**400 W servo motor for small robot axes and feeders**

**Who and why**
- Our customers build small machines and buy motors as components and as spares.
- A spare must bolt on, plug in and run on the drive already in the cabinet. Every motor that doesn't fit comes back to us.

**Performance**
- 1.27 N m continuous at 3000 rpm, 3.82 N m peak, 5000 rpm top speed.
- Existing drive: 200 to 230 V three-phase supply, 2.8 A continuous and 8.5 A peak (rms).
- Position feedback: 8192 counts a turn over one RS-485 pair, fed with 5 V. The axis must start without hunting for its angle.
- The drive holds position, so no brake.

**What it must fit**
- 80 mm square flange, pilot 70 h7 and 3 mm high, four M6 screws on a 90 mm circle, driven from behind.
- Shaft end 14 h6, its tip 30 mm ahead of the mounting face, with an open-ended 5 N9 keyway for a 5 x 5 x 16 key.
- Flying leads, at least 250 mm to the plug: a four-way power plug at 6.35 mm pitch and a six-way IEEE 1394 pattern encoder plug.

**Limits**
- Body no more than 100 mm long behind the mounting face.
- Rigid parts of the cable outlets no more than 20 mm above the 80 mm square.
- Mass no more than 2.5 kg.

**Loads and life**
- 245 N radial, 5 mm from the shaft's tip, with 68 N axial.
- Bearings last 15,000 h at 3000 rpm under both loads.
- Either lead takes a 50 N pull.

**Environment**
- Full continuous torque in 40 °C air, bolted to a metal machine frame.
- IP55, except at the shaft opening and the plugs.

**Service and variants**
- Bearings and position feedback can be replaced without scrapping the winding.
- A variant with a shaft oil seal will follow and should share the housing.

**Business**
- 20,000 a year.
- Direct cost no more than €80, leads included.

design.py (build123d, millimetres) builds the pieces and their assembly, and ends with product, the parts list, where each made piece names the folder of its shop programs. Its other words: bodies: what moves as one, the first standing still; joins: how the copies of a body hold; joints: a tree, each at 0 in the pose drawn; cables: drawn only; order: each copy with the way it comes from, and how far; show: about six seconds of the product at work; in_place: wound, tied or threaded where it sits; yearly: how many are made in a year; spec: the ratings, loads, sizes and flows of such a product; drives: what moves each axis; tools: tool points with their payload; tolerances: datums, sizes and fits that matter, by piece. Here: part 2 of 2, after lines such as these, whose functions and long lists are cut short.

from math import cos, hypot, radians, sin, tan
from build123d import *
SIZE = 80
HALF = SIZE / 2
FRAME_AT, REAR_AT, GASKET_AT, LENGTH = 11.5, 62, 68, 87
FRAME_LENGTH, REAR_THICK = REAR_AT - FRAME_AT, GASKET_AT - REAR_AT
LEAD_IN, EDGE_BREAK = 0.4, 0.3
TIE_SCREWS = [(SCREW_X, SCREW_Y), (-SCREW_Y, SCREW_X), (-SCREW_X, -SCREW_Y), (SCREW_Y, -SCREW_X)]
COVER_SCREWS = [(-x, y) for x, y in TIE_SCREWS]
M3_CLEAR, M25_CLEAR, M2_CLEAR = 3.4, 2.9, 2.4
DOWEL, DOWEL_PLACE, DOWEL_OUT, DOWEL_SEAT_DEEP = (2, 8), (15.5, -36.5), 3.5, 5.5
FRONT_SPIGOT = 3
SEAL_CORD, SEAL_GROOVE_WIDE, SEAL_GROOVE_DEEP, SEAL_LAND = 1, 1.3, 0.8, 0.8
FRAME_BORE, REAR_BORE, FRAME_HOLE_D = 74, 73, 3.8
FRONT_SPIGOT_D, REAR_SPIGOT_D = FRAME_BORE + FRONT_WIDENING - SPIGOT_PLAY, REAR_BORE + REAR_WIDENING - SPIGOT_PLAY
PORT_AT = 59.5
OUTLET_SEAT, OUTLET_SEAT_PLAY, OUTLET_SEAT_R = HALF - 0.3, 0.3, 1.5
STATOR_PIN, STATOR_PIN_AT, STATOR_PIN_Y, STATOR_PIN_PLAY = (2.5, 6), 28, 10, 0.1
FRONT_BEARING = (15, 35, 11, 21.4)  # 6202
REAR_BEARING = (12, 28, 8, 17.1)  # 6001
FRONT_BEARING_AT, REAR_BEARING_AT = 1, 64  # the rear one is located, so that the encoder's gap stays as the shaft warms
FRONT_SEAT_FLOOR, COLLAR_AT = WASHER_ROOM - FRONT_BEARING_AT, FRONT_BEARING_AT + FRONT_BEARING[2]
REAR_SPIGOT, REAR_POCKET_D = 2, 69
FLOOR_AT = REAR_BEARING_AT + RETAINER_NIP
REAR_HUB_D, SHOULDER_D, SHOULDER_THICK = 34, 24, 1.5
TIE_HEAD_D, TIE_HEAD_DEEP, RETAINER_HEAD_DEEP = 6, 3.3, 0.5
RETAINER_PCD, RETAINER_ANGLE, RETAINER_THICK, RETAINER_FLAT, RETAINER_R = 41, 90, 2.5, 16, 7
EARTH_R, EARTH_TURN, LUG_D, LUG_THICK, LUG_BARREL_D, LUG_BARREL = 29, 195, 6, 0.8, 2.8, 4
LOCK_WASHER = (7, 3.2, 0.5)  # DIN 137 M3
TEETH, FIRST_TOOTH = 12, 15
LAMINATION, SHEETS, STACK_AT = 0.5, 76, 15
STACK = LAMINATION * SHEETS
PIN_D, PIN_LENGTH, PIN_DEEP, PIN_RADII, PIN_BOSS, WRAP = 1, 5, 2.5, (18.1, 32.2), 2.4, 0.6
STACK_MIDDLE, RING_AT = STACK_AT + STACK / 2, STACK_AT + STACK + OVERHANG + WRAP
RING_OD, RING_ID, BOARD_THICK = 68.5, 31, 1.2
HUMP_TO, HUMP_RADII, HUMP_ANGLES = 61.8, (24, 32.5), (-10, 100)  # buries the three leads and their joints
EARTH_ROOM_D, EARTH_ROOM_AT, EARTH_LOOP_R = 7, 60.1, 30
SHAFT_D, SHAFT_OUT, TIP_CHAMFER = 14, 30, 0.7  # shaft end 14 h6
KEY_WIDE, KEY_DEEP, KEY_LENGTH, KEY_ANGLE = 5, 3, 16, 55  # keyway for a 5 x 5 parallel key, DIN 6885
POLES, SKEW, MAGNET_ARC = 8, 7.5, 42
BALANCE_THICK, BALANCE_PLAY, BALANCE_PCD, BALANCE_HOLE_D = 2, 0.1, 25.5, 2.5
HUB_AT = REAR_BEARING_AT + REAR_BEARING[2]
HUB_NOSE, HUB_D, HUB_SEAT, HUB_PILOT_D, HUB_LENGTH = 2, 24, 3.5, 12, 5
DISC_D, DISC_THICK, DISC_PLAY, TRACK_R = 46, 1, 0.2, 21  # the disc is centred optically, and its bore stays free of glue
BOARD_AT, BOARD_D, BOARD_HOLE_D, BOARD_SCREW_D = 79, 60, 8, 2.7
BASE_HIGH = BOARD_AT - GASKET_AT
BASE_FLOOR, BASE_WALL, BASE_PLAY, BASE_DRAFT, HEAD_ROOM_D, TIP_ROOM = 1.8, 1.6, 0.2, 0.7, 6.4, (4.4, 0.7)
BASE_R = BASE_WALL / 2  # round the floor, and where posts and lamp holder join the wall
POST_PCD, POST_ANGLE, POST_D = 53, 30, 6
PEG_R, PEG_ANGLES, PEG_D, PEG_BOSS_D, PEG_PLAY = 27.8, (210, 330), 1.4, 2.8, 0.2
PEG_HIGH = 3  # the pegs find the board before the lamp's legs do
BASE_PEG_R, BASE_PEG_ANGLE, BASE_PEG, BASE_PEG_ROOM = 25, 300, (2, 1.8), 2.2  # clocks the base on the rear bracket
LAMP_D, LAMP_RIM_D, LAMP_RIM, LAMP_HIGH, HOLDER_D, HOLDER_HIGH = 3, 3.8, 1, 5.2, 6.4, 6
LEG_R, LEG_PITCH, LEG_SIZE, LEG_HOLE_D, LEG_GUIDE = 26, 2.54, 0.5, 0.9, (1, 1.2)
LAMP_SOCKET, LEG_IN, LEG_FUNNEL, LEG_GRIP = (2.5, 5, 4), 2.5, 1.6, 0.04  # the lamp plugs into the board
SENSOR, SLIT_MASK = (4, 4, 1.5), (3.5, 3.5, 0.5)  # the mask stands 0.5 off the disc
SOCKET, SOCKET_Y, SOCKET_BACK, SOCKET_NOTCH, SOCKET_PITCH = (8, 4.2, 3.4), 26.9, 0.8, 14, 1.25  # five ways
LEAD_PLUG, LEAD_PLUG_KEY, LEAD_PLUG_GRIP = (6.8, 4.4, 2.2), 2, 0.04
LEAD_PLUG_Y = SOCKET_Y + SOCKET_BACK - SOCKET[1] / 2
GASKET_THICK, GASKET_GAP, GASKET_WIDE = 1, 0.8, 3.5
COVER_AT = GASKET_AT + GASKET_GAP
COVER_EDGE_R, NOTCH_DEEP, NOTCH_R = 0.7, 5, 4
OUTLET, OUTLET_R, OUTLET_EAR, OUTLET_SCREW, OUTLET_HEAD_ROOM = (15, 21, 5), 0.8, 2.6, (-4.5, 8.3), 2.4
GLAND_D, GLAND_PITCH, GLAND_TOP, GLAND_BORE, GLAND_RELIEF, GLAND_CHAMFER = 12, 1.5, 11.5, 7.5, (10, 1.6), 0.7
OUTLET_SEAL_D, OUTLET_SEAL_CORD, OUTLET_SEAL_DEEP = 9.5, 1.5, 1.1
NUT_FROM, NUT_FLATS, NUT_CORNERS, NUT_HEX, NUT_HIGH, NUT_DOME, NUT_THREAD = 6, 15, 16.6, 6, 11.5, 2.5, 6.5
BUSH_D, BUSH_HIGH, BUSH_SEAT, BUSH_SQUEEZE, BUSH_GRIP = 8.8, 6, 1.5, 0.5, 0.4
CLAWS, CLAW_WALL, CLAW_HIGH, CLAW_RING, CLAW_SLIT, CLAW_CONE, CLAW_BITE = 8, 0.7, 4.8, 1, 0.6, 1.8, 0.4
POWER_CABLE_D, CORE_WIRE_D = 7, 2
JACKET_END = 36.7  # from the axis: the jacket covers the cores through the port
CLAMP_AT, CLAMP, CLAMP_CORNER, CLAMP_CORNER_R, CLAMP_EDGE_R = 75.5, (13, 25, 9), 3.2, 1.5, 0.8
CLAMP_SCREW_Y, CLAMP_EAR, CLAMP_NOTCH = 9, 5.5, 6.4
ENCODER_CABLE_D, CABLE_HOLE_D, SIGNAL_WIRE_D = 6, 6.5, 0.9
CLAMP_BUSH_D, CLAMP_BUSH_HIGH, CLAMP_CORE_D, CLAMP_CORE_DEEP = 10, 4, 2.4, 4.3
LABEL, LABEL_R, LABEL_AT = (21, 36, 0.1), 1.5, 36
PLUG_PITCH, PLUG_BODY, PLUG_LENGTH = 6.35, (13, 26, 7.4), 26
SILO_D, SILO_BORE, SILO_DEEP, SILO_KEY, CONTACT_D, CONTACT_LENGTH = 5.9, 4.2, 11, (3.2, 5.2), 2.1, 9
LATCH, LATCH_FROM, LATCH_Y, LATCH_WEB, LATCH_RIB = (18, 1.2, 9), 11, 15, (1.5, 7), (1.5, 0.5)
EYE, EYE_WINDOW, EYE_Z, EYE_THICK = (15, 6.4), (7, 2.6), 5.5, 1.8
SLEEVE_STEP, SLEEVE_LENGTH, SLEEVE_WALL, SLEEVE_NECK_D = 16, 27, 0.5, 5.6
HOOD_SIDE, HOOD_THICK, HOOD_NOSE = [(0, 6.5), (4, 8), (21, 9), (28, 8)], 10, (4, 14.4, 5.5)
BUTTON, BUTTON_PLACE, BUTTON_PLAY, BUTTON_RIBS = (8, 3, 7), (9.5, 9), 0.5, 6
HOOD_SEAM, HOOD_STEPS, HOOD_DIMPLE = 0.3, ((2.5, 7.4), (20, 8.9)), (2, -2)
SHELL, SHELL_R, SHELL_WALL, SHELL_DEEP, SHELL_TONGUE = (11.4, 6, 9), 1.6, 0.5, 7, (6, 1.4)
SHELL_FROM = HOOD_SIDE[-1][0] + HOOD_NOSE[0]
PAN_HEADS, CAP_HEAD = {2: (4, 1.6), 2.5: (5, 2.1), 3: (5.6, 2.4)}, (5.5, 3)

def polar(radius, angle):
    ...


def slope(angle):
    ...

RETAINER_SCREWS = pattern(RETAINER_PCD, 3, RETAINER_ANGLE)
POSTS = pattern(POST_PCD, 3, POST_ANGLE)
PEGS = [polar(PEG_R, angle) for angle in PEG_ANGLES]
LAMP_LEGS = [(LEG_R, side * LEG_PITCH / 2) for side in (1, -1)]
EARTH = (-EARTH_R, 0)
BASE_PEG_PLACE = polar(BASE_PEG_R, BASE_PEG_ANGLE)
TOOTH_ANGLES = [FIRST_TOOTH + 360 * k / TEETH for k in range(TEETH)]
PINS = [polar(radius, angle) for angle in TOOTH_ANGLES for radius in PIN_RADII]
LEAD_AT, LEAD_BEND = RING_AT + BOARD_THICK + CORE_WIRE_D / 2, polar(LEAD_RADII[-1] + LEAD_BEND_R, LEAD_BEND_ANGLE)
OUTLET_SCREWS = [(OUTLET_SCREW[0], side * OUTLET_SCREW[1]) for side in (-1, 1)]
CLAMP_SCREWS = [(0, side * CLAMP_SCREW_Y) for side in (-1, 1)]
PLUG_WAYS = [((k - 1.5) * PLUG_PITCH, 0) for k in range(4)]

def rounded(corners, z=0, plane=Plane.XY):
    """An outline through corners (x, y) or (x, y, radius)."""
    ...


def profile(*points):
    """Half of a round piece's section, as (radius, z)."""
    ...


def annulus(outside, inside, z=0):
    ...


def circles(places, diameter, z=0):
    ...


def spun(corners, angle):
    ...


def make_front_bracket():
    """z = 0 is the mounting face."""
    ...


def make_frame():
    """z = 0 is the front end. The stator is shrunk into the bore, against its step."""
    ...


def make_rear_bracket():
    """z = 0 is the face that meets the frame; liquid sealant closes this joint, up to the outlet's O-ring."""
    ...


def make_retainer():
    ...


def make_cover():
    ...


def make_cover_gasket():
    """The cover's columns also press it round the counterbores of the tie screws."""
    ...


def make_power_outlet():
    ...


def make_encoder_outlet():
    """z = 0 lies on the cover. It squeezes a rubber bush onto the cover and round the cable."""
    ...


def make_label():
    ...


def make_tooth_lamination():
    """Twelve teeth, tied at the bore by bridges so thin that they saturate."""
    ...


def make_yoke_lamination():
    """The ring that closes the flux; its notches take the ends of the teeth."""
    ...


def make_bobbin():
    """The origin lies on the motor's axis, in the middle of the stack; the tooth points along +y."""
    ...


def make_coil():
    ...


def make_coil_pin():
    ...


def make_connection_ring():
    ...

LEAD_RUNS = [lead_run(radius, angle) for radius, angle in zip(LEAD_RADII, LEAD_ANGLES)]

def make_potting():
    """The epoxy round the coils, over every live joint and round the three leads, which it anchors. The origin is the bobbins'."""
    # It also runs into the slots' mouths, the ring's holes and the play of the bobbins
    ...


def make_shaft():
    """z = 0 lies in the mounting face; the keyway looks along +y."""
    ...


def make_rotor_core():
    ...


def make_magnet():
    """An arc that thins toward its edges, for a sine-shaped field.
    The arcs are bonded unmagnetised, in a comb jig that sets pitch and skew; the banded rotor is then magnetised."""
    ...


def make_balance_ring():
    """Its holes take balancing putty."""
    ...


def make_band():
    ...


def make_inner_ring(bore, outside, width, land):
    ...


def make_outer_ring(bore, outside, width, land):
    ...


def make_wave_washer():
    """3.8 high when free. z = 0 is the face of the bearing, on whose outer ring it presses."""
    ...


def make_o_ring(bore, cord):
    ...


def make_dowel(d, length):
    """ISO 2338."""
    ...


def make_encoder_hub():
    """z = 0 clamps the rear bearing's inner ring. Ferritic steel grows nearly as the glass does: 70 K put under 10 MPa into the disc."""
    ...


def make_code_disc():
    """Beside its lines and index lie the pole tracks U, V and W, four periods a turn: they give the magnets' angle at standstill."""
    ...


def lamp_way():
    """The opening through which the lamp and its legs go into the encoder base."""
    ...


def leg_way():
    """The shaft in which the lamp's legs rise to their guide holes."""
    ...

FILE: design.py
def make_encoder_base():
    """z = 0 lies on the rear bracket, whose hub centres it; a peg clocks it."""
    with BuildPart() as base:
        lean = BASE_HIGH * slope(BASE_DRAFT)
        revolve(profile((0, 0), (BOARD_D / 2, 0), (BOARD_D / 2 - lean, -BASE_HIGH), (BOARD_D / 2 - BASE_WALL, -BASE_HIGH),
                        (BOARD_D / 2 - BASE_WALL - lean, -BASE_FLOOR), (0, -BASE_FLOOR)), Axis.Z)
        for k in range(3):
            inner, outer, half = (POST_PCD - POST_D) / 2, BOARD_D / 2 - 0.5, POST_D / 2
            post = [(inner, half, half - 0.1), (inner, -half, half - 0.1), (outer, -half, 0), (outer, half, 0)]
            extrude(rounded(spun(post, POST_ANGLE + 120 * k)), amount=-BASE_HIGH, taper=BASE_DRAFT)
        extrude(circles(PEGS, PEG_BOSS_D), amount=-BASE_HIGH, taper=BASE_DRAFT)
        inner, outer, half = TRACK_R - HOLDER_D / 2, BOARD_D / 2 - 0.5, HOLDER_D / 2
        extrude(rounded([(inner, half, half - 0.1), (inner, -half, half - 0.1), (outer, -half, 0), (outer, half, 0)]), amount=-HOLDER_HIGH, taper=BASE_DRAFT)
        floor = base.faces().filter_by(Plane.XY).sort_by(Axis.Z)[-2]
        upright = [edge for edge in base.edges() if edge.bounding_box().size.Z > BASE_FLOOR]
        against_wall = [edge for edge in upright if abs(hypot(edge.center().X, edge.center().Y) - BOARD_D / 2 + BASE_WALL) < lean]
        fillet([*floor.edges(), *against_wall], BASE_R)
        Hole((REAR_HUB_D + BASE_PLAY) / 2)
        extrude(circles(PEGS, PEG_D, -BASE_HIGH), amount=-PEG_HIGH)
        chamfer(base.edges().group_by(Axis.Z)[0], LEAD_IN)
        extrude(circles([BASE_PEG_PLACE], BASE_PEG[0]), amount=BASE_PEG[1])
        chamfer(base.edges().group_by(Axis.Z)[-1], LEAD_IN)
        extrude(circles(POSTS, M25_CLEAR + 0.2), amount=-BASE_HIGH, taper=BASE_DRAFT, mode=Mode.SUBTRACT)
        with BuildSketch():
            with PolarLocations(RETAINER_PCD / 2 - 2, 3, RETAINER_ANGLE):
                SlotCenterToCenter(4, HEAD_ROOM_D)
        extrude(amount=-BASE_FLOOR, mode=Mode.SUBTRACT)
        extrude(lamp_way(), amount=-BASE_FLOOR, mode=Mode.SUBTRACT)
        extrude(leg_way(), amount=LEG_GUIDE[1] - HOLDER_HIGH, taper=BASE_DRAFT, mode=Mode.SUBTRACT)
        extrude(circles(LAMP_LEGS, LEG_GUIDE[0]), amount=-HOLDER_HIGH, mode=Mode.SUBTRACT)
        extrude(circles([EARTH], TIP_ROOM[0]), amount=-TIP_ROOM[1], mode=Mode.SUBTRACT)  # clears the earth screw's tip
        extrude(circles([(TRACK_R, 0)], LAMP_RIM_D + 0.2), amount=-BASE_FLOOR - LAMP_RIM, mode=Mode.SUBTRACT)
        extrude(circles([(TRACK_R, 0)], LAMP_D + 0.2, -BASE_FLOOR - LAMP_RIM), amount=BASE_FLOOR + LAMP_RIM - HOLDER_HIGH, taper=BASE_DRAFT, mode=Mode.SUBTRACT)
        with BuildSketch(Plane.XY.offset(-BASE_HIGH)):
            with Locations((0, BOARD_D / 2)):
                Rectangle(SOCKET_NOTCH, 8)
        extrude(amount=SOCKET[2] + 1.5, taper=5, mode=Mode.SUBTRACT)
    return base.part


def make_lamp():
    """z = 0 is the back of its rim, and it shines toward -z; its legs are formed to reach the socket on the board."""
    foot, reach = 0.6, BASE_HIGH - BASE_FLOOR - LAMP_SOCKET[2] + LEG_IN
    with BuildPart() as lamp:
        Cylinder(LAMP_D / 2, LAMP_HIGH, align=(Align.CENTER, Align.CENTER, Align.MAX))
        fillet(lamp.faces().sort_by(Axis.Z)[0].edges(), LAMP_D / 2 - 0.1)
        Cylinder(LAMP_RIM_D / 2, LAMP_RIM, align=(Align.CENTER, Align.CENTER, Align.MAX))
        for x, y in LAMP_LEGS:
            with BuildSketch(Plane.XZ.offset(-y)):
                with BuildLine():
                    FilletPolyline((0, 0), (0, foot), (x - TRACK_R, foot), (x - TRACK_R, -reach), radius=0.4)
                trace(line_width=LEG_SIZE)
            extrude(amount=LEG_SIZE / 2, both=True)
    return lamp.part


def make_lamp_socket():
    """Two spring contacts behind funnels; z = 0 lies on the board, and its tails are soldered into it."""
    ways, high = [(0, y) for _, y in LAMP_LEGS], LAMP_SOCKET[2]
    with BuildPart() as socket:
        Box(*LAMP_SOCKET, align=(Align.CENTER, Align.CENTER, Align.MIN))
        extrude(circles(ways, LEG_HOLE_D - 0.3), amount=-BOARD_THICK - 0.8)
        with BuildSketch(Plane.XY.offset(high)):
            with Locations(*ways):
                Rectangle(LEG_SIZE - LEG_GRIP, LEG_SIZE - LEG_GRIP)
        extrude(amount=-LEG_IN - 0.5, mode=Mode.SUBTRACT)
        extrude(circles(ways, LEG_FUNNEL, high), amount=-0.6, taper=45, mode=Mode.SUBTRACT)
    return socket.part


def make_encoder_board():
    """Its parts, on +z, face the disc."""
    with BuildPart() as board:
        extrude(annulus(BOARD_D, BOARD_HOLE_D), amount=BOARD_THICK)
        for places, diameter in ((POSTS, BOARD_SCREW_D), (PEGS, PEG_D + PEG_PLAY), (LAMP_LEGS, LEG_HOLE_D)):
            with Locations(*places):
                Hole(diameter / 2)
    return board.part


def make_chip(width, length, high):
    with BuildPart() as chip:
        Box(width, length, high, align=(Align.CENTER, Align.CENTER, Align.MIN))
    return chip.part


def make_socket():
    """Its mouth looks along +y; a slot keys the plug."""
    with BuildPart() as socket:
        Box(*SOCKET, align=(Align.CENTER, Align.CENTER, Align.MIN))
        with Locations((0, LEAD_PLUG_Y - SOCKET_Y, SOCKET[2] / 2)):
            Box(LEAD_PLUG[0] - LEAD_PLUG_GRIP, *LEAD_PLUG[1:], align=(Align.CENTER, Align.MIN, Align.CENTER), mode=Mode.SUBTRACT)
            Box(LEAD_PLUG_KEY, LEAD_PLUG[1], SOCKET[2] / 2, align=(Align.CENTER, Align.MIN, Align.MIN), mode=Mode.SUBTRACT)
    return socket.part


def make_lead_plug():
    with BuildPart() as plug:
        Box(*LEAD_PLUG, align=(Align.CENTER, Align.MIN, Align.CENTER))
        Box(LEAD_PLUG_KEY, LEAD_PLUG[1], SOCKET[2] / 2, align=(Align.CENTER, Align.MIN, Align.MIN))
    return plug.part


def make_earth_lug():
    """A ring terminal for M3, its barrel along +y."""
    with BuildPart() as lug:
        with BuildSketch():
            Circle(LUG_D / 2)
            Rectangle(LUG_BARREL_D - 0.2, LUG_BARREL + 1, align=(Align.CENTER, Align.MIN))
        extrude(amount=LUG_THICK)
        with BuildSketch(Plane.XZ.offset(-LUG_BARREL)):
            with Locations((0, LUG_BARREL_D / 2)):
                Circle(LUG_BARREL_D / 2)
        extrude(amount=-LUG_BARREL)
        Hole(3.2 / 2)
    return lug.part


def make_lock_washer():
    with BuildPart() as washer:
        extrude(annulus(*LOCK_WASHER[:2]), amount=LOCK_WASHER[2])
    return washer.part


def make_gland_nut():
    """Its cone closes the claws."""
    roof, claws, cap, corner = GLAND_TOP + CLAW_HIGH - NUT_FROM, BUSH_D / 2 + CLAW_WALL, NUT_FLATS / 2 - 0.2, NUT_CORNERS / 2
    with BuildPart() as nut:
        with BuildSketch():
            RegularPolygon(NUT_FLATS / 2, 6, major_radius=False)
        extrude(amount=NUT_HEX)
        revolve(profile((0, 0), (corner - 0.6, 0), (corner, LEAD_IN), (corner, NUT_HEX - 0.6), (cap, NUT_HEX), (0, NUT_HEX)), Axis.Z, mode=Mode.INTERSECT)
        Cylinder(cap, NUT_HIGH, align=(Align.CENTER, Align.CENTER, Align.MIN))
        fillet(nut.faces().sort_by(Axis.Z)[-1].edges(), NUT_DOME)
        revolve(profile((0, 0), (GLAND_D / 2, 0), (GLAND_D / 2, NUT_THREAD), (claws + 0.1, NUT_THREAD), (claws, roof - CLAW_CONE), (claws - CLAW_BITE, roof),
                        (GLAND_BORE / 2, roof), (GLAND_BORE / 2, NUT_HIGH), (0, NUT_HIGH)), Axis.Z, mode=Mode.SUBTRACT)
    return nut.part


def make_gland_claws():
    """z = 0 stands on the spigot."""
    inner, outer, knee = BUSH_D / 2, BUSH_D / 2 + CLAW_WALL, CLAW_HIGH - CLAW_CONE
    with BuildPart() as claws:
        revolve(profile((inner, 0), (outer, 0), (outer, knee), (outer - CLAW_BITE, CLAW_HIGH), (inner - CLAW_BITE, CLAW_HIGH), (inner, knee)), Axis.Z)
        with BuildSketch(Plane.XY.offset(CLAW_RING)):
            with PolarLocations(inner, CLAWS):
                Rectangle(4 * CLAW_WALL, CLAW_SLIT)
        extrude(amount=CLAW_HIGH, mode=Mode.SUBTRACT)
    return claws.part


def make_bush(outside, bore, high):
    with BuildPart() as bush:
        extrude(annulus(outside, bore), amount=high)
    return bush.part


def make_cable_sleeve():
    """Shrunk over the end of the jacket, and down onto the four cores. Its axis is x."""
    jacket, cores, wall = POWER_CABLE_D / 2, SLEEVE_NECK_D / 2, SLEEVE_WALL
    with BuildPart() as sleeve:
        with BuildSketch():
            Polygon((0, jacket), (SLEEVE_STEP, jacket), (SLEEVE_STEP + 0.5, cores), (SLEEVE_LENGTH, cores), (SLEEVE_LENGTH, cores + wall),
                    (SLEEVE_STEP + 1.2, cores + wall), (SLEEVE_STEP + 0.5, jacket + wall), (0, jacket + wall), align=None)
        revolve(axis=Axis.X)
    return sleeve.part


def make_power_plug():
    """The wires enter at x = 0, and the four silos point along +x."""
    with BuildPart() as plug:
        Box(*PLUG_BODY, align=(Align.MIN, Align.CENTER, Align.CENTER))
        with BuildSketch(Plane.YZ):
            with Locations(*PLUG_WAYS):
                Circle(SILO_D / 2)
            with GridLocations(3 * PLUG_PITCH + SILO_D + 0.1 - SILO_KEY[0], 0, 2, 1):
                RectangleRounded(*SILO_KEY, 0.8)  # the flats that key it
        extrude(amount=PLUG_LENGTH)
        with BuildSketch(Plane.YZ.offset(PLUG_LENGTH)):
            with Locations(*PLUG_WAYS):
                Circle(SILO_BORE / 2)
        extrude(amount=-SILO_DEEP, mode=Mode.SUBTRACT)
        with BuildSketch(Plane.YZ.offset(PLUG_LENGTH - SILO_DEEP)):
            with Locations(*PLUG_WAYS):
                Circle(CONTACT_D / 2)
        extrude(amount=CONTACT_LENGTH)
        with Locations((LATCH_FROM, 0, 0)):
            Box(LATCH_WEB[0], 2 * LATCH_Y, LATCH_WEB[1])
            with GridLocations(0, 2 * LATCH_Y, 1, 2):
                Box(*LATCH)  # rocking latches
        with Locations((LATCH_FROM - LATCH[0] / 2, 0, 0)):
            with GridLocations(0, 2 * LATCH_Y + LATCH[1] + LATCH_RIB[1], 1, 2):
                Box(*LATCH_RIB, LATCH[2], align=(Align.MIN, Align.CENTER, Align.CENTER))  # a rib for the thumb
        with BuildSketch(Plane.YZ):
            with Locations((0, EYE_Z)):
                RectangleRounded(*EYE, 0.8)  # the eye for a strain relief
                Rectangle(*EYE_WINDOW, mode=Mode.SUBTRACT)
        extrude(amount=EYE_THICK)
    return plug.part


def make_encoder_plug():
    """The grey hood with its two latch buttons. The cable enters at x = 0."""
    with BuildPart() as hood:
        with BuildSketch():
            Polygon(*[(x, -y) for x, y in HOOD_SIDE], *HOOD_SIDE[::-1], align=None)
        extrude(amount=HOOD_THICK / 2, both=True)
        chamfer(hood.edges().filter_by(Axis.Z, reverse=True), 0.5)
        # The seam between its halves, and the latches' roots with their dimples
        with BuildSketch():
            outline = Polygon(*[(x, -y) for x, y in HOOD_SIDE], *HOOD_SIDE[::-1], align=None)
            offset(outline, -HOOD_SEAM, mode=Mode.SUBTRACT)
        extrude(amount=HOOD_SEAM / 2, both=True, mode=Mode.SUBTRACT)
        with Locations(*[(x, side * y) for x, y in HOOD_STEPS for side in (-1, 1)]):
            Box(2 * HOOD_SEAM, 3 * HOOD_SEAM, HOOD_THICK, mode=Mode.SUBTRACT)
            with Locations((0, 0, HOOD_DIMPLE[1])):
                Cylinder(HOOD_DIMPLE[0] / 2, 4 * HOOD_SEAM, rotation=(90, 0, 0), mode=Mode.SUBTRACT)
        with Locations(*[(BUTTON_PLACE[0], side * BUTTON_PLACE[1]) for side in (-1, 1)]):
            Box(BUTTON[0] + 2 * BUTTON_PLAY, BUTTON[1], BUTTON[2] + 2 * BUTTON_PLAY, mode=Mode.SUBTRACT)
            Box(*BUTTON)
        with Locations((BUTTON_PLACE[0], 0)):
            with GridLocations(BUTTON[0] / (BUTTON_RIBS + 1), 2 * BUTTON_PLACE[1] + BUTTON[1], BUTTON_RIBS, 2):
                Box(HOOD_SEAM, HOOD_SEAM, BUTTON[2], mode=Mode.SUBTRACT)
        with Locations((HOOD_SIDE[-1][0], 0)):
            Box(*HOOD_NOSE, align=(Align.MIN, Align.CENTER, Align.CENTER))
    return hood.part


def make_plug_shell():
    """The steel shell round the contacts' tongue. x = 0 is where it leaves the hood."""
    wide, high, length = SHELL
    with BuildPart() as shell:
        with BuildSketch(Plane.YZ):
            RectangleRounded(wide, high, SHELL_R)
        extrude(amount=length)
        with BuildSketch(Plane.YZ.offset(length)):
            RectangleRounded(wide - 2 * SHELL_WALL, high - 2 * SHELL_WALL, SHELL_R - SHELL_WALL)
            Rectangle(*SHELL_TONGUE, mode=Mode.SUBTRACT)
        extrude(amount=-SHELL_DEEP, mode=Mode.SUBTRACT)
    return shell.part


def make_pan_screw(d, length):
    """ISO 7045."""
    across, high = PAN_HEADS[d]
    with BuildPart() as screw:
        Cylinder(across / 2, high, align=(Align.CENTER, Align.CENTER, Align.MIN))
        fillet(screw.faces().sort_by(Axis.Z)[-1].edges(), high / 2)
        Cylinder(d / 2, length, align=(Align.CENTER, Align.CENTER, Align.MAX))
        chamfer(screw.faces().sort_by(Axis.Z)[0].edges(), 0.12 * d)
        with BuildSketch(Plane.XY.offset(high)):
            Rectangle(d, d / 4)
            Rectangle(d / 4, d)
        extrude(amount=-0.6 * high, mode=Mode.SUBTRACT)
    return screw.part


def make_cap_screw(length):
    """ISO 4762 M3."""
    with BuildPart() as screw:
        Cylinder(CAP_HEAD[0] / 2, CAP_HEAD[1], align=(Align.CENTER, Align.CENTER, Align.MIN))
        chamfer(screw.faces().sort_by(Axis.Z)[-1].edges(), 0.25)
        Cylinder(3 / 2, length, align=(Align.CENTER, Align.CENTER, Align.MAX))
        chamfer(screw.faces().sort_by(Axis.Z)[0].edges(), 0.36)
        with BuildSketch(Plane.XY.offset(CAP_HEAD[1])):
            RegularPolygon(2.5 / 2, 6, major_radius=False)
        extrude(amount=-1.6, mode=Mode.SUBTRACT)
    return screw.part


# The motor lies on its underside, with the shaft along +x and the mounting face at x = 0.
MOTOR = Plane((0, 0, HALF), x_dir=(0, 1, 0), z_dir=(1, 0, 0)).location
BACKWARD = Rot(180, 0, 0)
POWER_OUTLET, ENCODER_OUTLET = Pos(-PORT_AT, 0, HALF + OUTLET_SEAT), Pos(-CLAMP_AT, 0, SIZE)
POWER_PLUG = Location((-14, -73, 13.2), (-44, -22, -5))
ENCODER_PLUG = Location((-21.5, -51, 13), (-46, -5, -1))
SLEEVE = Plane((-68, -64, 14), x_dir=(25, -6, -6.5), z_dir=(6.5, 0, 25)).location


def at(depth, place=(0, 0), turn=0):
    return MOTOR * Pos(*place, -depth) * Rot(0, 0, turn)


if __name__ == "__main__":
    tooth_lamination, yoke_lamination = make_tooth_lamination(), make_yoke_lamination()
    bobbin, coil, coil_pin = make_bobbin(), make_coil(), make_coil_pin()
    magnet, balance_ring, dowel = make_magnet(), make_balance_ring(), make_dowel(*DOWEL)
    tie_screw, cover_screw, retainer_screw = make_cap_screw(60), make_pan_screw(3, 20), make_pan_screw(2.5, 6)
    board_screw, outlet_screw, clamp_screw = make_pan_screw(2.5, 16), make_pan_screw(2, 6), make_pan_screw(3, 10)
    assembly = Compound(children=[
        at(0) * make_front_bracket(),  # Front bracket-1
        at(FRAME_AT + SEAL_LAND + SEAL_GROOVE_WIDE / 2) * make_o_ring(72, SEAL_CORD),  # Bracket O-ring-1
        at(FRONT_BEARING_AT) * make_wave_washer(),  # Wave washer-1
        at(FRAME_AT) * make_frame(),  # Frame-1
        *[at(depth, DOWEL_PLACE) * dowel for depth in (FRAME_AT - DOWEL_OUT + DOWEL[1], REAR_AT + DOWEL_OUT)],  # Bracket dowel
        at(STATOR_PIN_AT, (-HALF, STATOR_PIN_Y)) * Rot(0, 90, 0) * make_dowel(*STATOR_PIN),  # Stator pin-1
        *[at(STACK_AT + (k + 1) * LAMINATION) * tooth_lamination for k in range(SHEETS)],  # Tooth lamination
        *[at(STACK_AT + (k + 1) * LAMINATION) * yoke_lamination for k in range(SHEETS)],  # Yoke lamination
        *[at(STACK_MIDDLE, turn=angle - 90) * bobbin for angle in TOOTH_ANGLES],  # Bobbin
        *[at(STACK_MIDDLE, turn=angle - 90) * coil for angle in TOOTH_ANGLES],  # Coil
        *[at(RING_AT - WRAP - PIN_DEEP, place) * coil_pin for place in PINS],  # Coil pin
        at(RING_AT + BOARD_THICK) * make_connection_ring(),  # Connection ring-1
        at(STACK_MIDDLE) * make_potting(),  # Potting-1
        at(0, turn=KEY_ANGLE) * make_shaft(),  # Shaft-1
        at(STACK_AT) * make_rotor_core(),  # Rotor core-1
        *[at(STACK_AT + row * STACK / 2, turn=360 * k / POLES + row * SKEW) * magnet for row in (0, 1) for k in range(POLES)],  # Magnet
        *[at(depth) * balance_ring for depth in (STACK_AT, STACK_AT + STACK + BALANCE_THICK)],  # Balance ring
        at(STACK_AT - BALANCE_THICK) * make_band(),  # Magnet band-1
        at(COLLAR_AT) * make_inner_ring(*FRONT_BEARING),  # Front bearing inner-1
        at(COLLAR_AT) * make_outer_ring(*FRONT_BEARING),  # Front bearing outer-1
        at(HUB_AT) * make_inner_ring(*REAR_BEARING),  # Rear bearing inner-1
        at(HUB_AT) * make_outer_ring(*REAR_BEARING),  # Rear bearing outer-1
        at(REAR_AT) * make_rear_bracket(),  # Rear bracket-1
        at(REAR_BEARING_AT) * make_retainer(),  # Bearing retainer-1
        *[at(GASKET_AT - RETAINER_HEAD_DEEP, place) * BACKWARD * retainer_screw for place in RETAINER_SCREWS],  # Retainer screw
        at(FLOOR_AT, EARTH, EARTH_TURN) * make_earth_lug(),  # Earth lug-1
        at(FLOOR_AT - LUG_THICK, EARTH) * make_lock_washer(),  # Earth washer-1
        at(FLOOR_AT - LUG_THICK - LOCK_WASHER[2], EARTH) * make_pan_screw(3, 5),  # Earth screw-1
        *[at(GASKET_AT - TIE_HEAD_DEEP, place) * BACKWARD * tie_screw for place in TIE_SCREWS],  # Tie screw
        at(GASKET_AT) * make_encoder_base(),  # Encoder base-1
        at(GASKET_AT + BASE_FLOOR, (TRACK_R, 0)) * make_lamp(),  # Encoder lamp-1
        at(HUB_AT) * make_encoder_hub(),  # Encoder hub-1
        at(HUB_AT + HUB_SEAT) * make_code_disc(),  # Code disc-1
        at(HUB_AT + HUB_LENGTH) * BACKWARD * make_cap_screw(8),  # Hub screw-1
        at(BOARD_AT + BOARD_THICK) * make_encoder_board(),  # Encoder board-1
        at(BOARD_AT, (TRACK_R, 0)) * make_chip(*SENSOR),  # Photo sensor-1
        at(BOARD_AT - SENSOR[2], (TRACK_R, 0)) * make_chip(*SLIT_MASK),  # Slit mask-1
        at(BOARD_AT, (0, SOCKET_Y)) * make_socket(),  # Board socket-1
        at(BOARD_AT, (LEG_R, 0)) * make_lamp_socket(),  # Lamp socket-1
        at(BOARD_AT - SOCKET[2] / 2, (0, LEAD_PLUG_Y)) * make_lead_plug(),  # Lead plug-1
        *[at(BOARD_AT + BOARD_THICK, place) * BACKWARD * board_screw for place in POSTS],  # Board screw
        at((GASKET_AT + COVER_AT + GASKET_THICK) / 2) * make_cover_gasket(),  # Cover gasket-1
        at(COVER_AT) * make_cover(),  # Encoder cover-1
        *[at(LENGTH - NOTCH_DEEP, place) * BACKWARD * cover_screw for place in COVER_SCREWS],  # Cover screw
        POWER_OUTLET * Pos(0, 0, OUTLET_SEAL_DEEP / 2) * make_o_ring(OUTLET_SEAL_D, OUTLET_SEAL_CORD),  # Outlet O-ring-1
        POWER_OUTLET * make_power_outlet(),  # Power outlet-1
        *[POWER_OUTLET * Pos(*place, OUTLET_EAR) * outlet_screw for place in OUTLET_SCREWS],  # Outlet screw
        POWER_OUTLET * Pos(0, 0, GLAND_TOP - BUSH_SEAT) * make_bush(BUSH_D, POWER_CABLE_D - BUSH_GRIP, BUSH_HIGH),  # Gland bush-1
        POWER_OUTLET * Pos(0, 0, GLAND_TOP) * make_gland_claws(),  # Gland claws-1
        POWER_OUTLET * Pos(0, 0, NUT_FROM) * make_gland_nut(),  # Gland nut-1
        ENCODER_OUTLET * Pos(0, 0, -BUSH_SQUEEZE / 2) * make_bush(CLAMP_BUSH_D, ENCODER_CABLE_D - BUSH_GRIP, CLAMP_BUSH_HIGH),  # Encoder cable bush-1
        ENCODER_OUTLET * make_encoder_outlet(),  # Encoder outlet-1
        *[ENCODER_OUTLET * Pos(*place, CLAMP_EAR) * clamp_screw for place in CLAMP_SCREWS],  # Clamp screw
        Location((-LABEL_AT, -HALF, HALF), (90, 0, 0)) * make_label(),  # Rating label-1
        SLEEVE * make_cable_sleeve(),  # Cable sleeve-1
        POWER_PLUG * make_power_plug(),  # Power plug-1
        ENCODER_PLUG * make_encoder_plug(),  # Encoder plug-1
        ENCODER_PLUG * Pos(SHELL_FROM, 0, 0) * make_plug_shell(),  # Encoder plug shell-1
    ])


def copies(name, count):
    return [f"{name}-{k + 1}" for k in range(count)]


def made(folder, material, finish, **more):
    return {"folder": folder, "material": material, "finish": finish, **more}


def bought(name, material, finish, grams, **more):
    return {"bought": name, "material": material, "finish": finish, "grams": grams, **more}


def true_fit(diameter, z, band):
    """A turned diameter that runs true to the piece's axis."""
    return {"at": [diameter / 2, 0, z], "size": band, "position": 0.02}


def point(place, x=0, y=0, z=0):
    return [round(v, 2) for v in (place * Pos(x, y, z)).position]


def cable(d, finish, points, start, end):
    """A cable through points, which leaves the first along start and reaches the last along end."""
    ways = [start, *[(Vector(b) - Vector(a)).normalized() + (Vector(c) - Vector(b)).normalized() for a, b, c in zip(points, points[1:], points[2:])], end]
    return {"d": d, "finish": finish, "through": [["stator", list(p), [round(v, 3) for v in Vector(way).normalized()]] for p, way in zip(points, ways)]}


def inside(x, y, depth):
    return point(at(depth, (x, y)))


def radial(angle):
    return (0, *[round(v, 5) for v in polar(1, angle)])


def put(what, way=None, travel=None):
    step = {"put": [what] if isinstance(what, str) else what}
    return {**step, "from": way, "travel": travel} if way else step


def along(place):
    return Vector(point(place, 1)) - Vector(point(place))


UP, DOWN, FORWARD, REARWARD = (0, 0, 1), (0, 0, -1), (1, 0, 0), (-1, 0, 0)
POWER_RUN = [(-PORT_AT, 0, HALF + JACKET_END), (-PORT_AT, 0, SIZE + 8), (-PORT_AT, 0, SIZE + 18), (-69, -4, 114), (-88, -15, 120), (-109, -29, 114), (-122, -41, 99),
             (-122, -51, 74), (-104, -57, 42), (-89, -60, 27), point(SLEEVE), point(SLEEVE, SLEEVE_STEP)]
SLEEVE_WAY = along(SLEEVE)
ENCODER_RUN = [(-CLAMP_AT, 0, SIZE - 3), (-CLAMP_AT, 0, SIZE + 4), (-CLAMP_AT, 0, SIZE + 11), (-83, 4, 106), (-106, 6, 110), (-136, 0, 95), (-148, -6, 65),
               (-143, -10, 43), (-129, -15, 24), (-108, -24, 10), (-82, -37, 3.5), (-59, -47, 4), (-40, -52, 8.5), point(ENCODER_PLUG)]
CORE_COLOURS = ["#d8231f plastic", "white plastic", "#1f4fd0 plastic", "#7fc241 plastic"]
SIGNAL_COLOURS = ["#d8231f plastic", "black plastic", "#5bb7e8 plastic", "white plastic", "#7fc241 plastic"]
SLEEVE_SEATS = [(1.4, 0.9), (0.2, 1.6), (-0.6, -0.6), (-1.6, 0.6)]
# The earth core takes the long way round, in the channel between the potting, the retainer and the rear bracket's rim.
# Its 140 mm open like a coil, so that the bracket lies beside the stator while the lug is screwed on or off
EARTH_LOOP_AT, LUG_MOUTH = (HUMP_TO + FLOOR_AT) / 2, polar(2 * LUG_BARREL, EARTH_TURN + 90)
EARTH_RUN = [(1.1, JACKET_END, 61.9), (1.3, 34.3, 62.3), (3.1, 31.2, 62.9), *[(*polar(EARTH_LOOP_R, angle), EARTH_LOOP_AT) for angle in range(75, -136, -15)],
             (LUG_MOUTH[0] - EARTH_R, LUG_MOUTH[1], FLOOR_AT - LUG_BARREL_D / 2)]
# From the jacket's end to the pads of U, V and W and to the earth lug, as (x, y, depth)
CORE_RUNS = [*[[(x, y, LEAD_AT) for x, y in run] for run in LEAD_RUNS], EARTH_RUN]
LOOP_Y, LOOP_R = 16, 7


def signal_run(k):
    """A core of the encoder lead: its loop behind the board lets the cover come off far enough to unplug it."""
    x, way, top, plug_at = 1.1 * k, -SOCKET_PITCH * k, LEAD_PLUG_Y + LEAD_PLUG[1], BOARD_AT - SOCKET[2] / 2
    loop = [(u, LOOP_Y + v, 83.4) for u, v in (polar(LOOP_R - x, angle) for angle in range(180, 361, 45))]
    return [(x, HALF - 3, CLAMP_AT), (x, 35.1, 76.3), (x, 34.3, 78.2), (x, 34.3, 81.3), (x, 33.5, 83.2), (x, 31.6, 84), (x, 28, 84), *loop,
            (way, 27, 82.7), (way, top, 82.7), (way, top + 1.9, 81.9), (way, top + 2.7, 80), (way, top + 1.9, 78.1), (way, top, plug_at)]


STAR, YOKE = copies("Tooth lamination", SHEETS), copies("Yoke lamination", SHEETS)
BOBBINS, COILS, COIL_PINS = copies("Bobbin", TEETH), copies("Coil", TEETH), copies("Coil pin", 2 * TEETH)
MAGNETS, BALANCE_RINGS, DOWELS = copies("Magnet", 2 * POLES), copies("Balance ring", 2), copies("Bracket dowel", 2)
LOCKED_SCREWS = [("Tie screw", 4, "Front bracket-1"), ("Retainer screw", 3, "Bearing retainer-1"), ("Hub screw", 1, "Shaft-1"), ("Board screw", 3, "Rear bracket-1"),
                 ("Outlet screw", 2, "Rear bracket-1"), ("Cover screw", 4, "Rear bracket-1"), ("Clamp screw", 2, "Encoder cover-1")]

product = {
    "name": "Flat AC servo motor, 400 W",
    "yearly": 20000,
    "pieces": {
        "Front bracket": made("front_bracket", "aluminium A380", "black paint", inside="aluminium"),  # its mounting face and pilot are masked
        "Frame": made("frame", "aluminium 6063-T6", "black paint", inside="aluminium"),
        "Rear bracket": made("rear_bracket", "aluminium A380", "black paint", inside="aluminium"),
        "Encoder cover": made("encoder_cover", "aluminium A380", "black paint", inside="aluminium"),
        "Power outlet": made("power_outlet", "aluminium A380", "black paint"),
        "Encoder outlet": made("encoder_outlet", "PBT-GF30", "black plastic"),
        "Cover gasket": made("cover_gasket", "rubber NBR", "black rubber"),
        "Rating label": made("rating_label", "PET", "#d8dad6 plastic"),
        "Tooth lamination": made("tooth_lamination", "electrical steel M400-50A", "steel"),
        "Yoke lamination": made("yoke_lamination", "electrical steel M400-50A", "steel"),
        "Bobbin": made("bobbin", "PBT-GF30 V0", "#e8e2cf plastic"),
        "Connection ring": made("connection_ring", "FR4", "green plastic"),
        "Shaft": made("shaft", "steel C45", "steel"),
        "Rotor core": made("rotor_core", "free-cutting steel 11SMnPb30", "steel"),
        "Balance ring": made("balance_ring", "brass C260", "brass"),

        "Bearing retainer": made("bearing_retainer", "structural steel S355", "zinc steel"),
        "Encoder hub": made("encoder_hub", "stainless steel 430", "steel"),
        "Encoder base": made("encoder_base", "PBT-GF30", "black plastic"),
        "Encoder board": made("encoder_board", "FR4", "green plastic"),
        "Coil": bought("enamelled copper winding wire 0.56 mm, class F, 64 turns", "copper", "copper", 14.5),
        "Coil pin": bought("terminal pin 1 x 5, pointed, tinned brass", "brass", "tin", 0.03),
        "Potting": bought("two-part epoxy potting resin, alumina filled, class F", "epoxy resin", "#c98a2b plastic", 55),
        "Magnet": bought("NdFeB arc magnet N42SH, 19 long, nickel plated", "neodymium", "nickel", 3.6),
        "Magnet band": bought("glass-fibre banding tape 0.15, resin impregnated", "glass fibre", "#d9c98f plastic", 1.2),
        "Front bearing inner": {"bought": "BEARING 6202"},
        "Front bearing outer": {"bought": "BEARING 6202"},
        "Rear bearing inner": {"bought": "BEARING 6001"},
        "Rear bearing outer": {"bought": "BEARING 6001"},
        "Wave washer": bought("wave washer, overlap type, for a 35 bore, 3.4 x 0.46, free height 3.8, 89 N at 2", "spring steel", "blackened steel", 1.2, flexible=True),
        "Bracket O-ring": {"bought": "ORING 72x1"},
        "Outlet O-ring": {"bought": "ORING 9.5x1.5"},
        "Code disc": bought("chrome-on-glass code disc 46 x 12 x 1, 512 lines, index and three pole tracks", "glass", "clear", 3.9),
        "Slit mask": bought("chrome-on-glass slit mask 3.5 x 3.5 x 0.5", "glass", "clear", 0.03),
        "Photo sensor": bought("photodiode array with amplifiers 3.3 V: sine, cosine, index, poles U, V, W; rated to 125 C", "epoxy", "black plastic", 0.1),
        "Encoder lamp": bought("infrared LED 3 mm, 850 nm, 20 mA, formed legs, rated to 125 C", "epoxy", "clear", 0.15),
        "Board socket": bought("five-way header socket, 1.25 pitch, side entry", "PA6", "#efe9d8 plastic", 0.2),
        "Lamp socket": bought("two-way socket strip, 2.54 pitch, spring contacts", "PBT", "black plastic", 0.1),
        "Lead plug": bought("five-way crimp plug, 1.25 pitch, keyed", "PA6", "#efe9d8 plastic", 0.1),
        "Earth lug": bought("ring terminal M3 for 0.75 mm2", "copper", "tin", 0.4),
        "Gland nut": bought("cable gland cap nut M12x1.5", "PA6", "black plastic", 1.2,
                            threads=[{"male": False, "d": GLAND_D, "pitch": GLAND_PITCH, "from": [0, 0, 0], "to": [0, 0, NUT_THREAD]}]),
        "Gland bush": bought("cable gland sealing grommet 8.8 x 6, for a cable of 7", "rubber NBR", "black rubber", 0.2),
        "Gland claws": bought("cable gland clamping insert with eight claws, for a cable of 7", "PA6", "black plastic", 0.1, flexible=True),
        "Encoder cable bush": bought("cable sealing grommet 10 x 4, for a cable of 6", "rubber NBR", "black rubber", 0.3),
        "Cable sleeve": bought("heat-shrink sleeve 9.5 / 4.8, 27 long", "PVC", "#2c2a30 plastic", 0.4),
        "Power plug": bought("four-way latching power plug, 6.35 pitch, 600 V 15 A", "PA6", "white plastic", 7),
        "Encoder plug": bought("six-way shielded encoder plug, IEEE 1394 pattern", "PBT", "#a9adb8 plastic", 7),
        "Encoder plug shell": bought("six-way shielded encoder plug, IEEE 1394 pattern", "steel", "nickel", 2),
        "Bracket dowel": {"bought": "ISO2338 2x8"},
        "Stator pin": {"bought": "ISO2338 2.5x6"},
        "Tie screw": {"bought": "ISO4762 M3x60"},
        "Hub screw": {"bought": "ISO4762 M3x8"},
        "Retainer screw": {"bought": "ISO7045 M2.5x6"},
        "Earth screw": {"bought": "ISO7045 M3x5"},
        "Earth washer": {"bought": "DIN137 M3"},
        "Board screw": {"bought": "ISO7045 M2.5x16"},
        "Cover screw": {"bought": "ISO7045 M3x20", "finish": "blackened steel"},
        "Outlet screw": {"bought": "ISO7045 M2x6", "finish": "blackened steel"},
        "Clamp screw": {"bought": "ISO7045 M3x10", "finish": "blackened steel"},
    },
    "bodies": {
        "stator": ["Frame-1"],
        "rotor": ["Shaft-1", "Rotor core-1", *MAGNETS, *BALANCE_RINGS, "Magnet band-1",
                  "Front bearing inner-1", "Rear bearing inner-1", "Encoder hub-1", "Code disc-1", "Hub screw-1"],
    },
    "joints": [{"name": "shaft", "type": "hinge", "on": "stator", "moves": "rotor", "at": [0, 0, HALF], "axis": [1, 0, 0]}],
    "drives": [{"joint": "shaft", "by": ["Tooth lamination-1", "Magnet-1"], "rated": 1.27, "peak": 3.82, "speed": 30000, "brake": False}],
    "tools": [{"on": "Shaft-1", "at": [SHAFT_OUT - 5, 0, HALF], "payload_kg": 25}],
    "joins": [
        *[[a, b, "glue"] for a, b in zip(STAR, STAR[1:])],  # the strip's bonding varnish
        *[[a, b, "weld"] for a, b in zip(YOKE, YOKE[1:])],  # six laser seams in the grooves
        *[[tooth, yoke, "press"] for tooth, yoke in zip(STAR, YOKE)],  # shrunk on at 150 C
        *[[sheet, "Frame-1", "press"] for sheet in YOKE],  # shrunk in at 180 C
        *[[pin, "Frame-1", "press"] for pin in ("Stator pin-1", *DOWELS)],
        *[[sheet, "Potting-1", "glue"] for sheet in (STAR[0], STAR[-1], YOKE[0], YOKE[-1])],
        *[[piece, "Potting-1", "glue"] for piece in (*BOBBINS, *COILS, "Connection ring-1", "Frame-1")],
        *[[coil, bobbin, "linked"] for coil, bobbin in zip(COILS, BOBBINS)],
        *[[BOBBINS[k // 2], pin, "overmould"] for k, pin in enumerate(COIL_PINS)],
        *[[pin, piece, "solder"] for k, pin in enumerate(COIL_PINS) for piece in (COILS[k // 2], "Connection ring-1")],  # tin-silver-copper, SAC305
        ["Rotor core-1", "Shaft-1", "press"],  # shrunk on at 300 C
        *[[ring, "Shaft-1", "press"] for ring in ("Front bearing inner-1", "Rear bearing inner-1")],
        *[[piece, holder, "glue"] for piece in (*MAGNETS, *BALANCE_RINGS) for holder in ("Rotor core-1", "Magnet band-1")],
        ["Rear bracket-1", "Frame-1", "glue"],  # liquid sealant, which the pry notches part again
        ["Code disc-1", "Encoder hub-1", "glue"],  # an elastic adhesive, on the seat's face only
        ["Slit mask-1", "Photo sensor-1", "glue"],
        ["Encoder lamp-1", "Encoder base-1", "glue"],
        *[[part, "Encoder board-1", "solder"] for part in ("Photo sensor-1", "Board socket-1", "Lamp socket-1")],
        ["Encoder lamp-1", "Lamp socket-1", "press"],  # spring contacts, which let go when the board is lifted
        ["Gland claws-1", "Gland bush-1", "clamp"],
        ["Lead plug-1", "Board socket-1", "press"],  # a friction lock, which fingers pull apart
        ["Rating label-1", "Frame-1", "glue"],
        # Thread locker of medium strength: these screws still come out
        *[[screw, tapped, "glue"] for name, count, tapped in LOCKED_SCREWS for screw in copies(name, count)],
    ],
    # Rails, both from the drive in its cabinet, which also holds the fuses and the overload trip:
    #   three-phase PWM from a 200 to 230 V supply, 2.6 A rated and 8 A peak: power plug 1 U red, 2 V white, 3 W blue -> 0.75 mm2 cores, class B
    #     -> connection ring -> four coils a phase, in star; pin 4, green-yellow -> earth lug on the rear bracket, on bare metal
    #   5 V, 0.04 A: encoder plug 1 +5 V; 5 and 6 carry the RS-485 pair back,
    #     which gives the drive the magnets' angle from power-up on
    # There is no brake, fan or stop button: the stop circuit opens a contactor ahead of the drive.
    "cables": [
        cable(POWER_CABLE_D, "black rubber", POWER_RUN, UP, SLEEVE_WAY),
        cable(ENCODER_CABLE_D, "black rubber", ENCODER_RUN, UP, along(ENCODER_PLUG)),
        *[cable(CORE_WIRE_D, colour, [point(SLEEVE, SLEEVE_LENGTH - 2, *seat), point(POWER_PLUG, 0, *way)], SLEEVE_WAY, along(POWER_PLUG))
          for colour, seat, way in zip(CORE_COLOURS, SLEEVE_SEATS, PLUG_WAYS[::-1])],
        *[cable(CORE_WIRE_D, colour, [inside(*p) for p in run], DOWN, Vector(inside(*run[-1])) - Vector(inside(*run[-2]))) for colour, run in zip(CORE_COLOURS, CORE_RUNS)],
        *[cable(SIGNAL_WIRE_D, colour, [inside(*p) for p in signal_run(k)], DOWN, DOWN) for k, colour in enumerate(SIGNAL_COLOURS, -2)],
    ],
    "order": [
        {"group": "rotor", "steps": [
            put("Shaft-1"),
            put("Balance ring-1", REARWARD, 70),
            put("Rotor core-1", REARWARD, 65),
            *[put(magnet, radial(360 * k / POLES + k // POLES * SKEW), 10) for k, magnet in enumerate(MAGNETS)],
            put("Balance ring-2", REARWARD, 30),
            {"put": ["Magnet band-1"], "in_place": "wound"},
            put(["Front bearing inner-1", "Front bearing outer-1"], FORWARD, 50),
        ]},
        # The bobbin is moulded round its pins
        *[{"group": f"coil {k + 1}", "steps": [put(COIL_PINS[2 * k:2 * k + 2]), put(bobbin, FORWARD, 10), {"put": [coil], "in_place": "wound"}]}
          for k, (bobbin, coil) in enumerate(zip(BOBBINS, COILS))],
        {"group": "yoke", "steps": [put(YOKE[0]), *[put(sheet, REARWARD, 5) for sheet in YOKE[1:]]]},
        {"group": "frame", "steps": [put("Frame-1"), put("Stator pin-1", (0, -1, 0), 10), put(DOWELS[0], FORWARD, 10), put(DOWELS[1], REARWARD, 10)]},
        {"group": "stator", "steps": [
            put(STAR[0]),
            *[put(sheet, REARWARD, 5) for sheet in STAR[1:]],
            *[put(f"@coil {k + 1}", radial(angle), 20) for k, angle in enumerate(TOOTH_ANGLES)],
            put("@yoke", FORWARD, 50),
            put("@frame", REARWARD, 60),
            put("Connection ring-1", REARWARD, 15),  # with the power lead soldered to it, which drops into the port
            {"put": ["Potting-1"], "in_place": "poured"},
        ]},
        {"group": "rear end", "steps": [
            put("Rear bracket-1"),
            put(["Rear bearing inner-1", "Rear bearing outer-1"], FORWARD, 20),
            put("Bearing retainer-1", FORWARD, 10),
            put(copies("Retainer screw", 3), REARWARD, 20),
            put("Earth lug-1", FORWARD, 10),
            put("Earth washer-1", FORWARD, 10),
            put("Earth screw-1", FORWARD, 10),
        ]},
        {"group": "board", "steps": [put("Encoder board-1"), put(["Photo sensor-1", "Board socket-1", "Lamp socket-1"], FORWARD, 10), put("Slit mask-1", FORWARD, 10)]},
        {"group": "lamp holder", "steps": [put("Encoder base-1"), put("Encoder lamp-1", FORWARD, 20)]},
        {"group": "disc", "steps": [put("Encoder hub-1"), put("Code disc-1", REARWARD, 10)]},
        put("Front bracket-1"),
        put("Bracket O-ring-1", REARWARD, 10),
        put("Wave washer-1", REARWARD, 25),
        put("@rotor", REARWARD, 50),
        put("@stator", REARWARD, 70),  # on a guide, with the shaft between centres
        put("@rear end", REARWARD, 20),  # a sleeve through the hub presses on the bearing's inner ring
        put(copies("Tie screw", 4), REARWARD, 75),
        put("Outlet O-ring-1", UP, 10),
        put("Power outlet-1", UP, 15),
        put(copies("Outlet screw", 2), UP, 20),
        put("Gland bush-1", UP, 10),
        put("Gland claws-1", UP, 10),
        put("Gland nut-1", UP, 15),
        put("@lamp holder", REARWARD, 15),
        put("@disc", REARWARD, 15),
        put("Hub screw-1", REARWARD, 15),
        put("@board", REARWARD, 15),
        put(copies("Board screw", 3), REARWARD, 25),
        put("Lead plug-1", UP, 20),  # its lead is already threaded through outlet, bush, cover and gasket
        put("Cover gasket-1", REARWARD, 20),
        put("Encoder cover-1", REARWARD, 25),
        put(copies("Cover screw", 4), REARWARD, 30),
        put("Encoder cable bush-1", UP, 10),
        put("Encoder outlet-1", UP, 20),
        put(copies("Clamp screw", 2), UP, 20),
        put("Rating label-1", (0, -1, 0), 5),
        put("Cable sleeve-1", UP, 10),
        put("Power plug-1", UP, 30),
        put(["Encoder plug-1", "Encoder plug shell-1"], (0, -0.5, 1), 30),
    ],
    "tolerances": {
        "Frame": {"features": [true_fit(FRAME_BORE, -FRAME_LENGTH / 2, "JS7"), true_fit(REAR_BORE, REAR_SPIGOT - FRAME_LENGTH, "JS7")]},
        "Front bracket": {"features": [*[true_fit(FRONT_SPIGOT_D, -FRAME_AT - land, "js6") for land in (SEAL_LAND / 2, FRONT_SPIGOT - 1.5 * LEAD_IN)],
                                       true_fit(FRONT_SPIGOT_D - 2 * SEAL_GROOVE_DEEP, -FRAME_AT - SEAL_LAND - SEAL_GROOVE_WIDE / 2, "js7")]},
        "Rear bracket": {"features": [true_fit(REAR_SPIGOT_D, REAR_SPIGOT / 2, "js6")]},
    },
    "show": [
        *[{"move": {"shaft": angle}, "seconds": 0.6} for angle in (90, 180, 270)],
        {"move": {"shaft": -90}, "seconds": 1.2},
        {"move": {"shaft": 1440}, "seconds": 3, "steady": True},
    ],
    "spec": {
        "grams": 2100,  # about
        "volts": 200, "watts": 400,
        "ip": 55,  # but for the shaft's opening and the two plugs
        "mates": [["Front bracket-1", "PCD 90"]],
        "loads": [{"on": "Shaft-1", "newtons": 245, "way": [0, 0, -1], "at": [SHAFT_OUT - 5, 0, HALF]},
                  {"on": "Shaft-1", "newtons": 68, "way": [-1, 0, 0], "at": [SHAFT_OUT, 0, HALF]},
                  {"joint": "shaft", "newton_metres": 3.82}],
    },
}
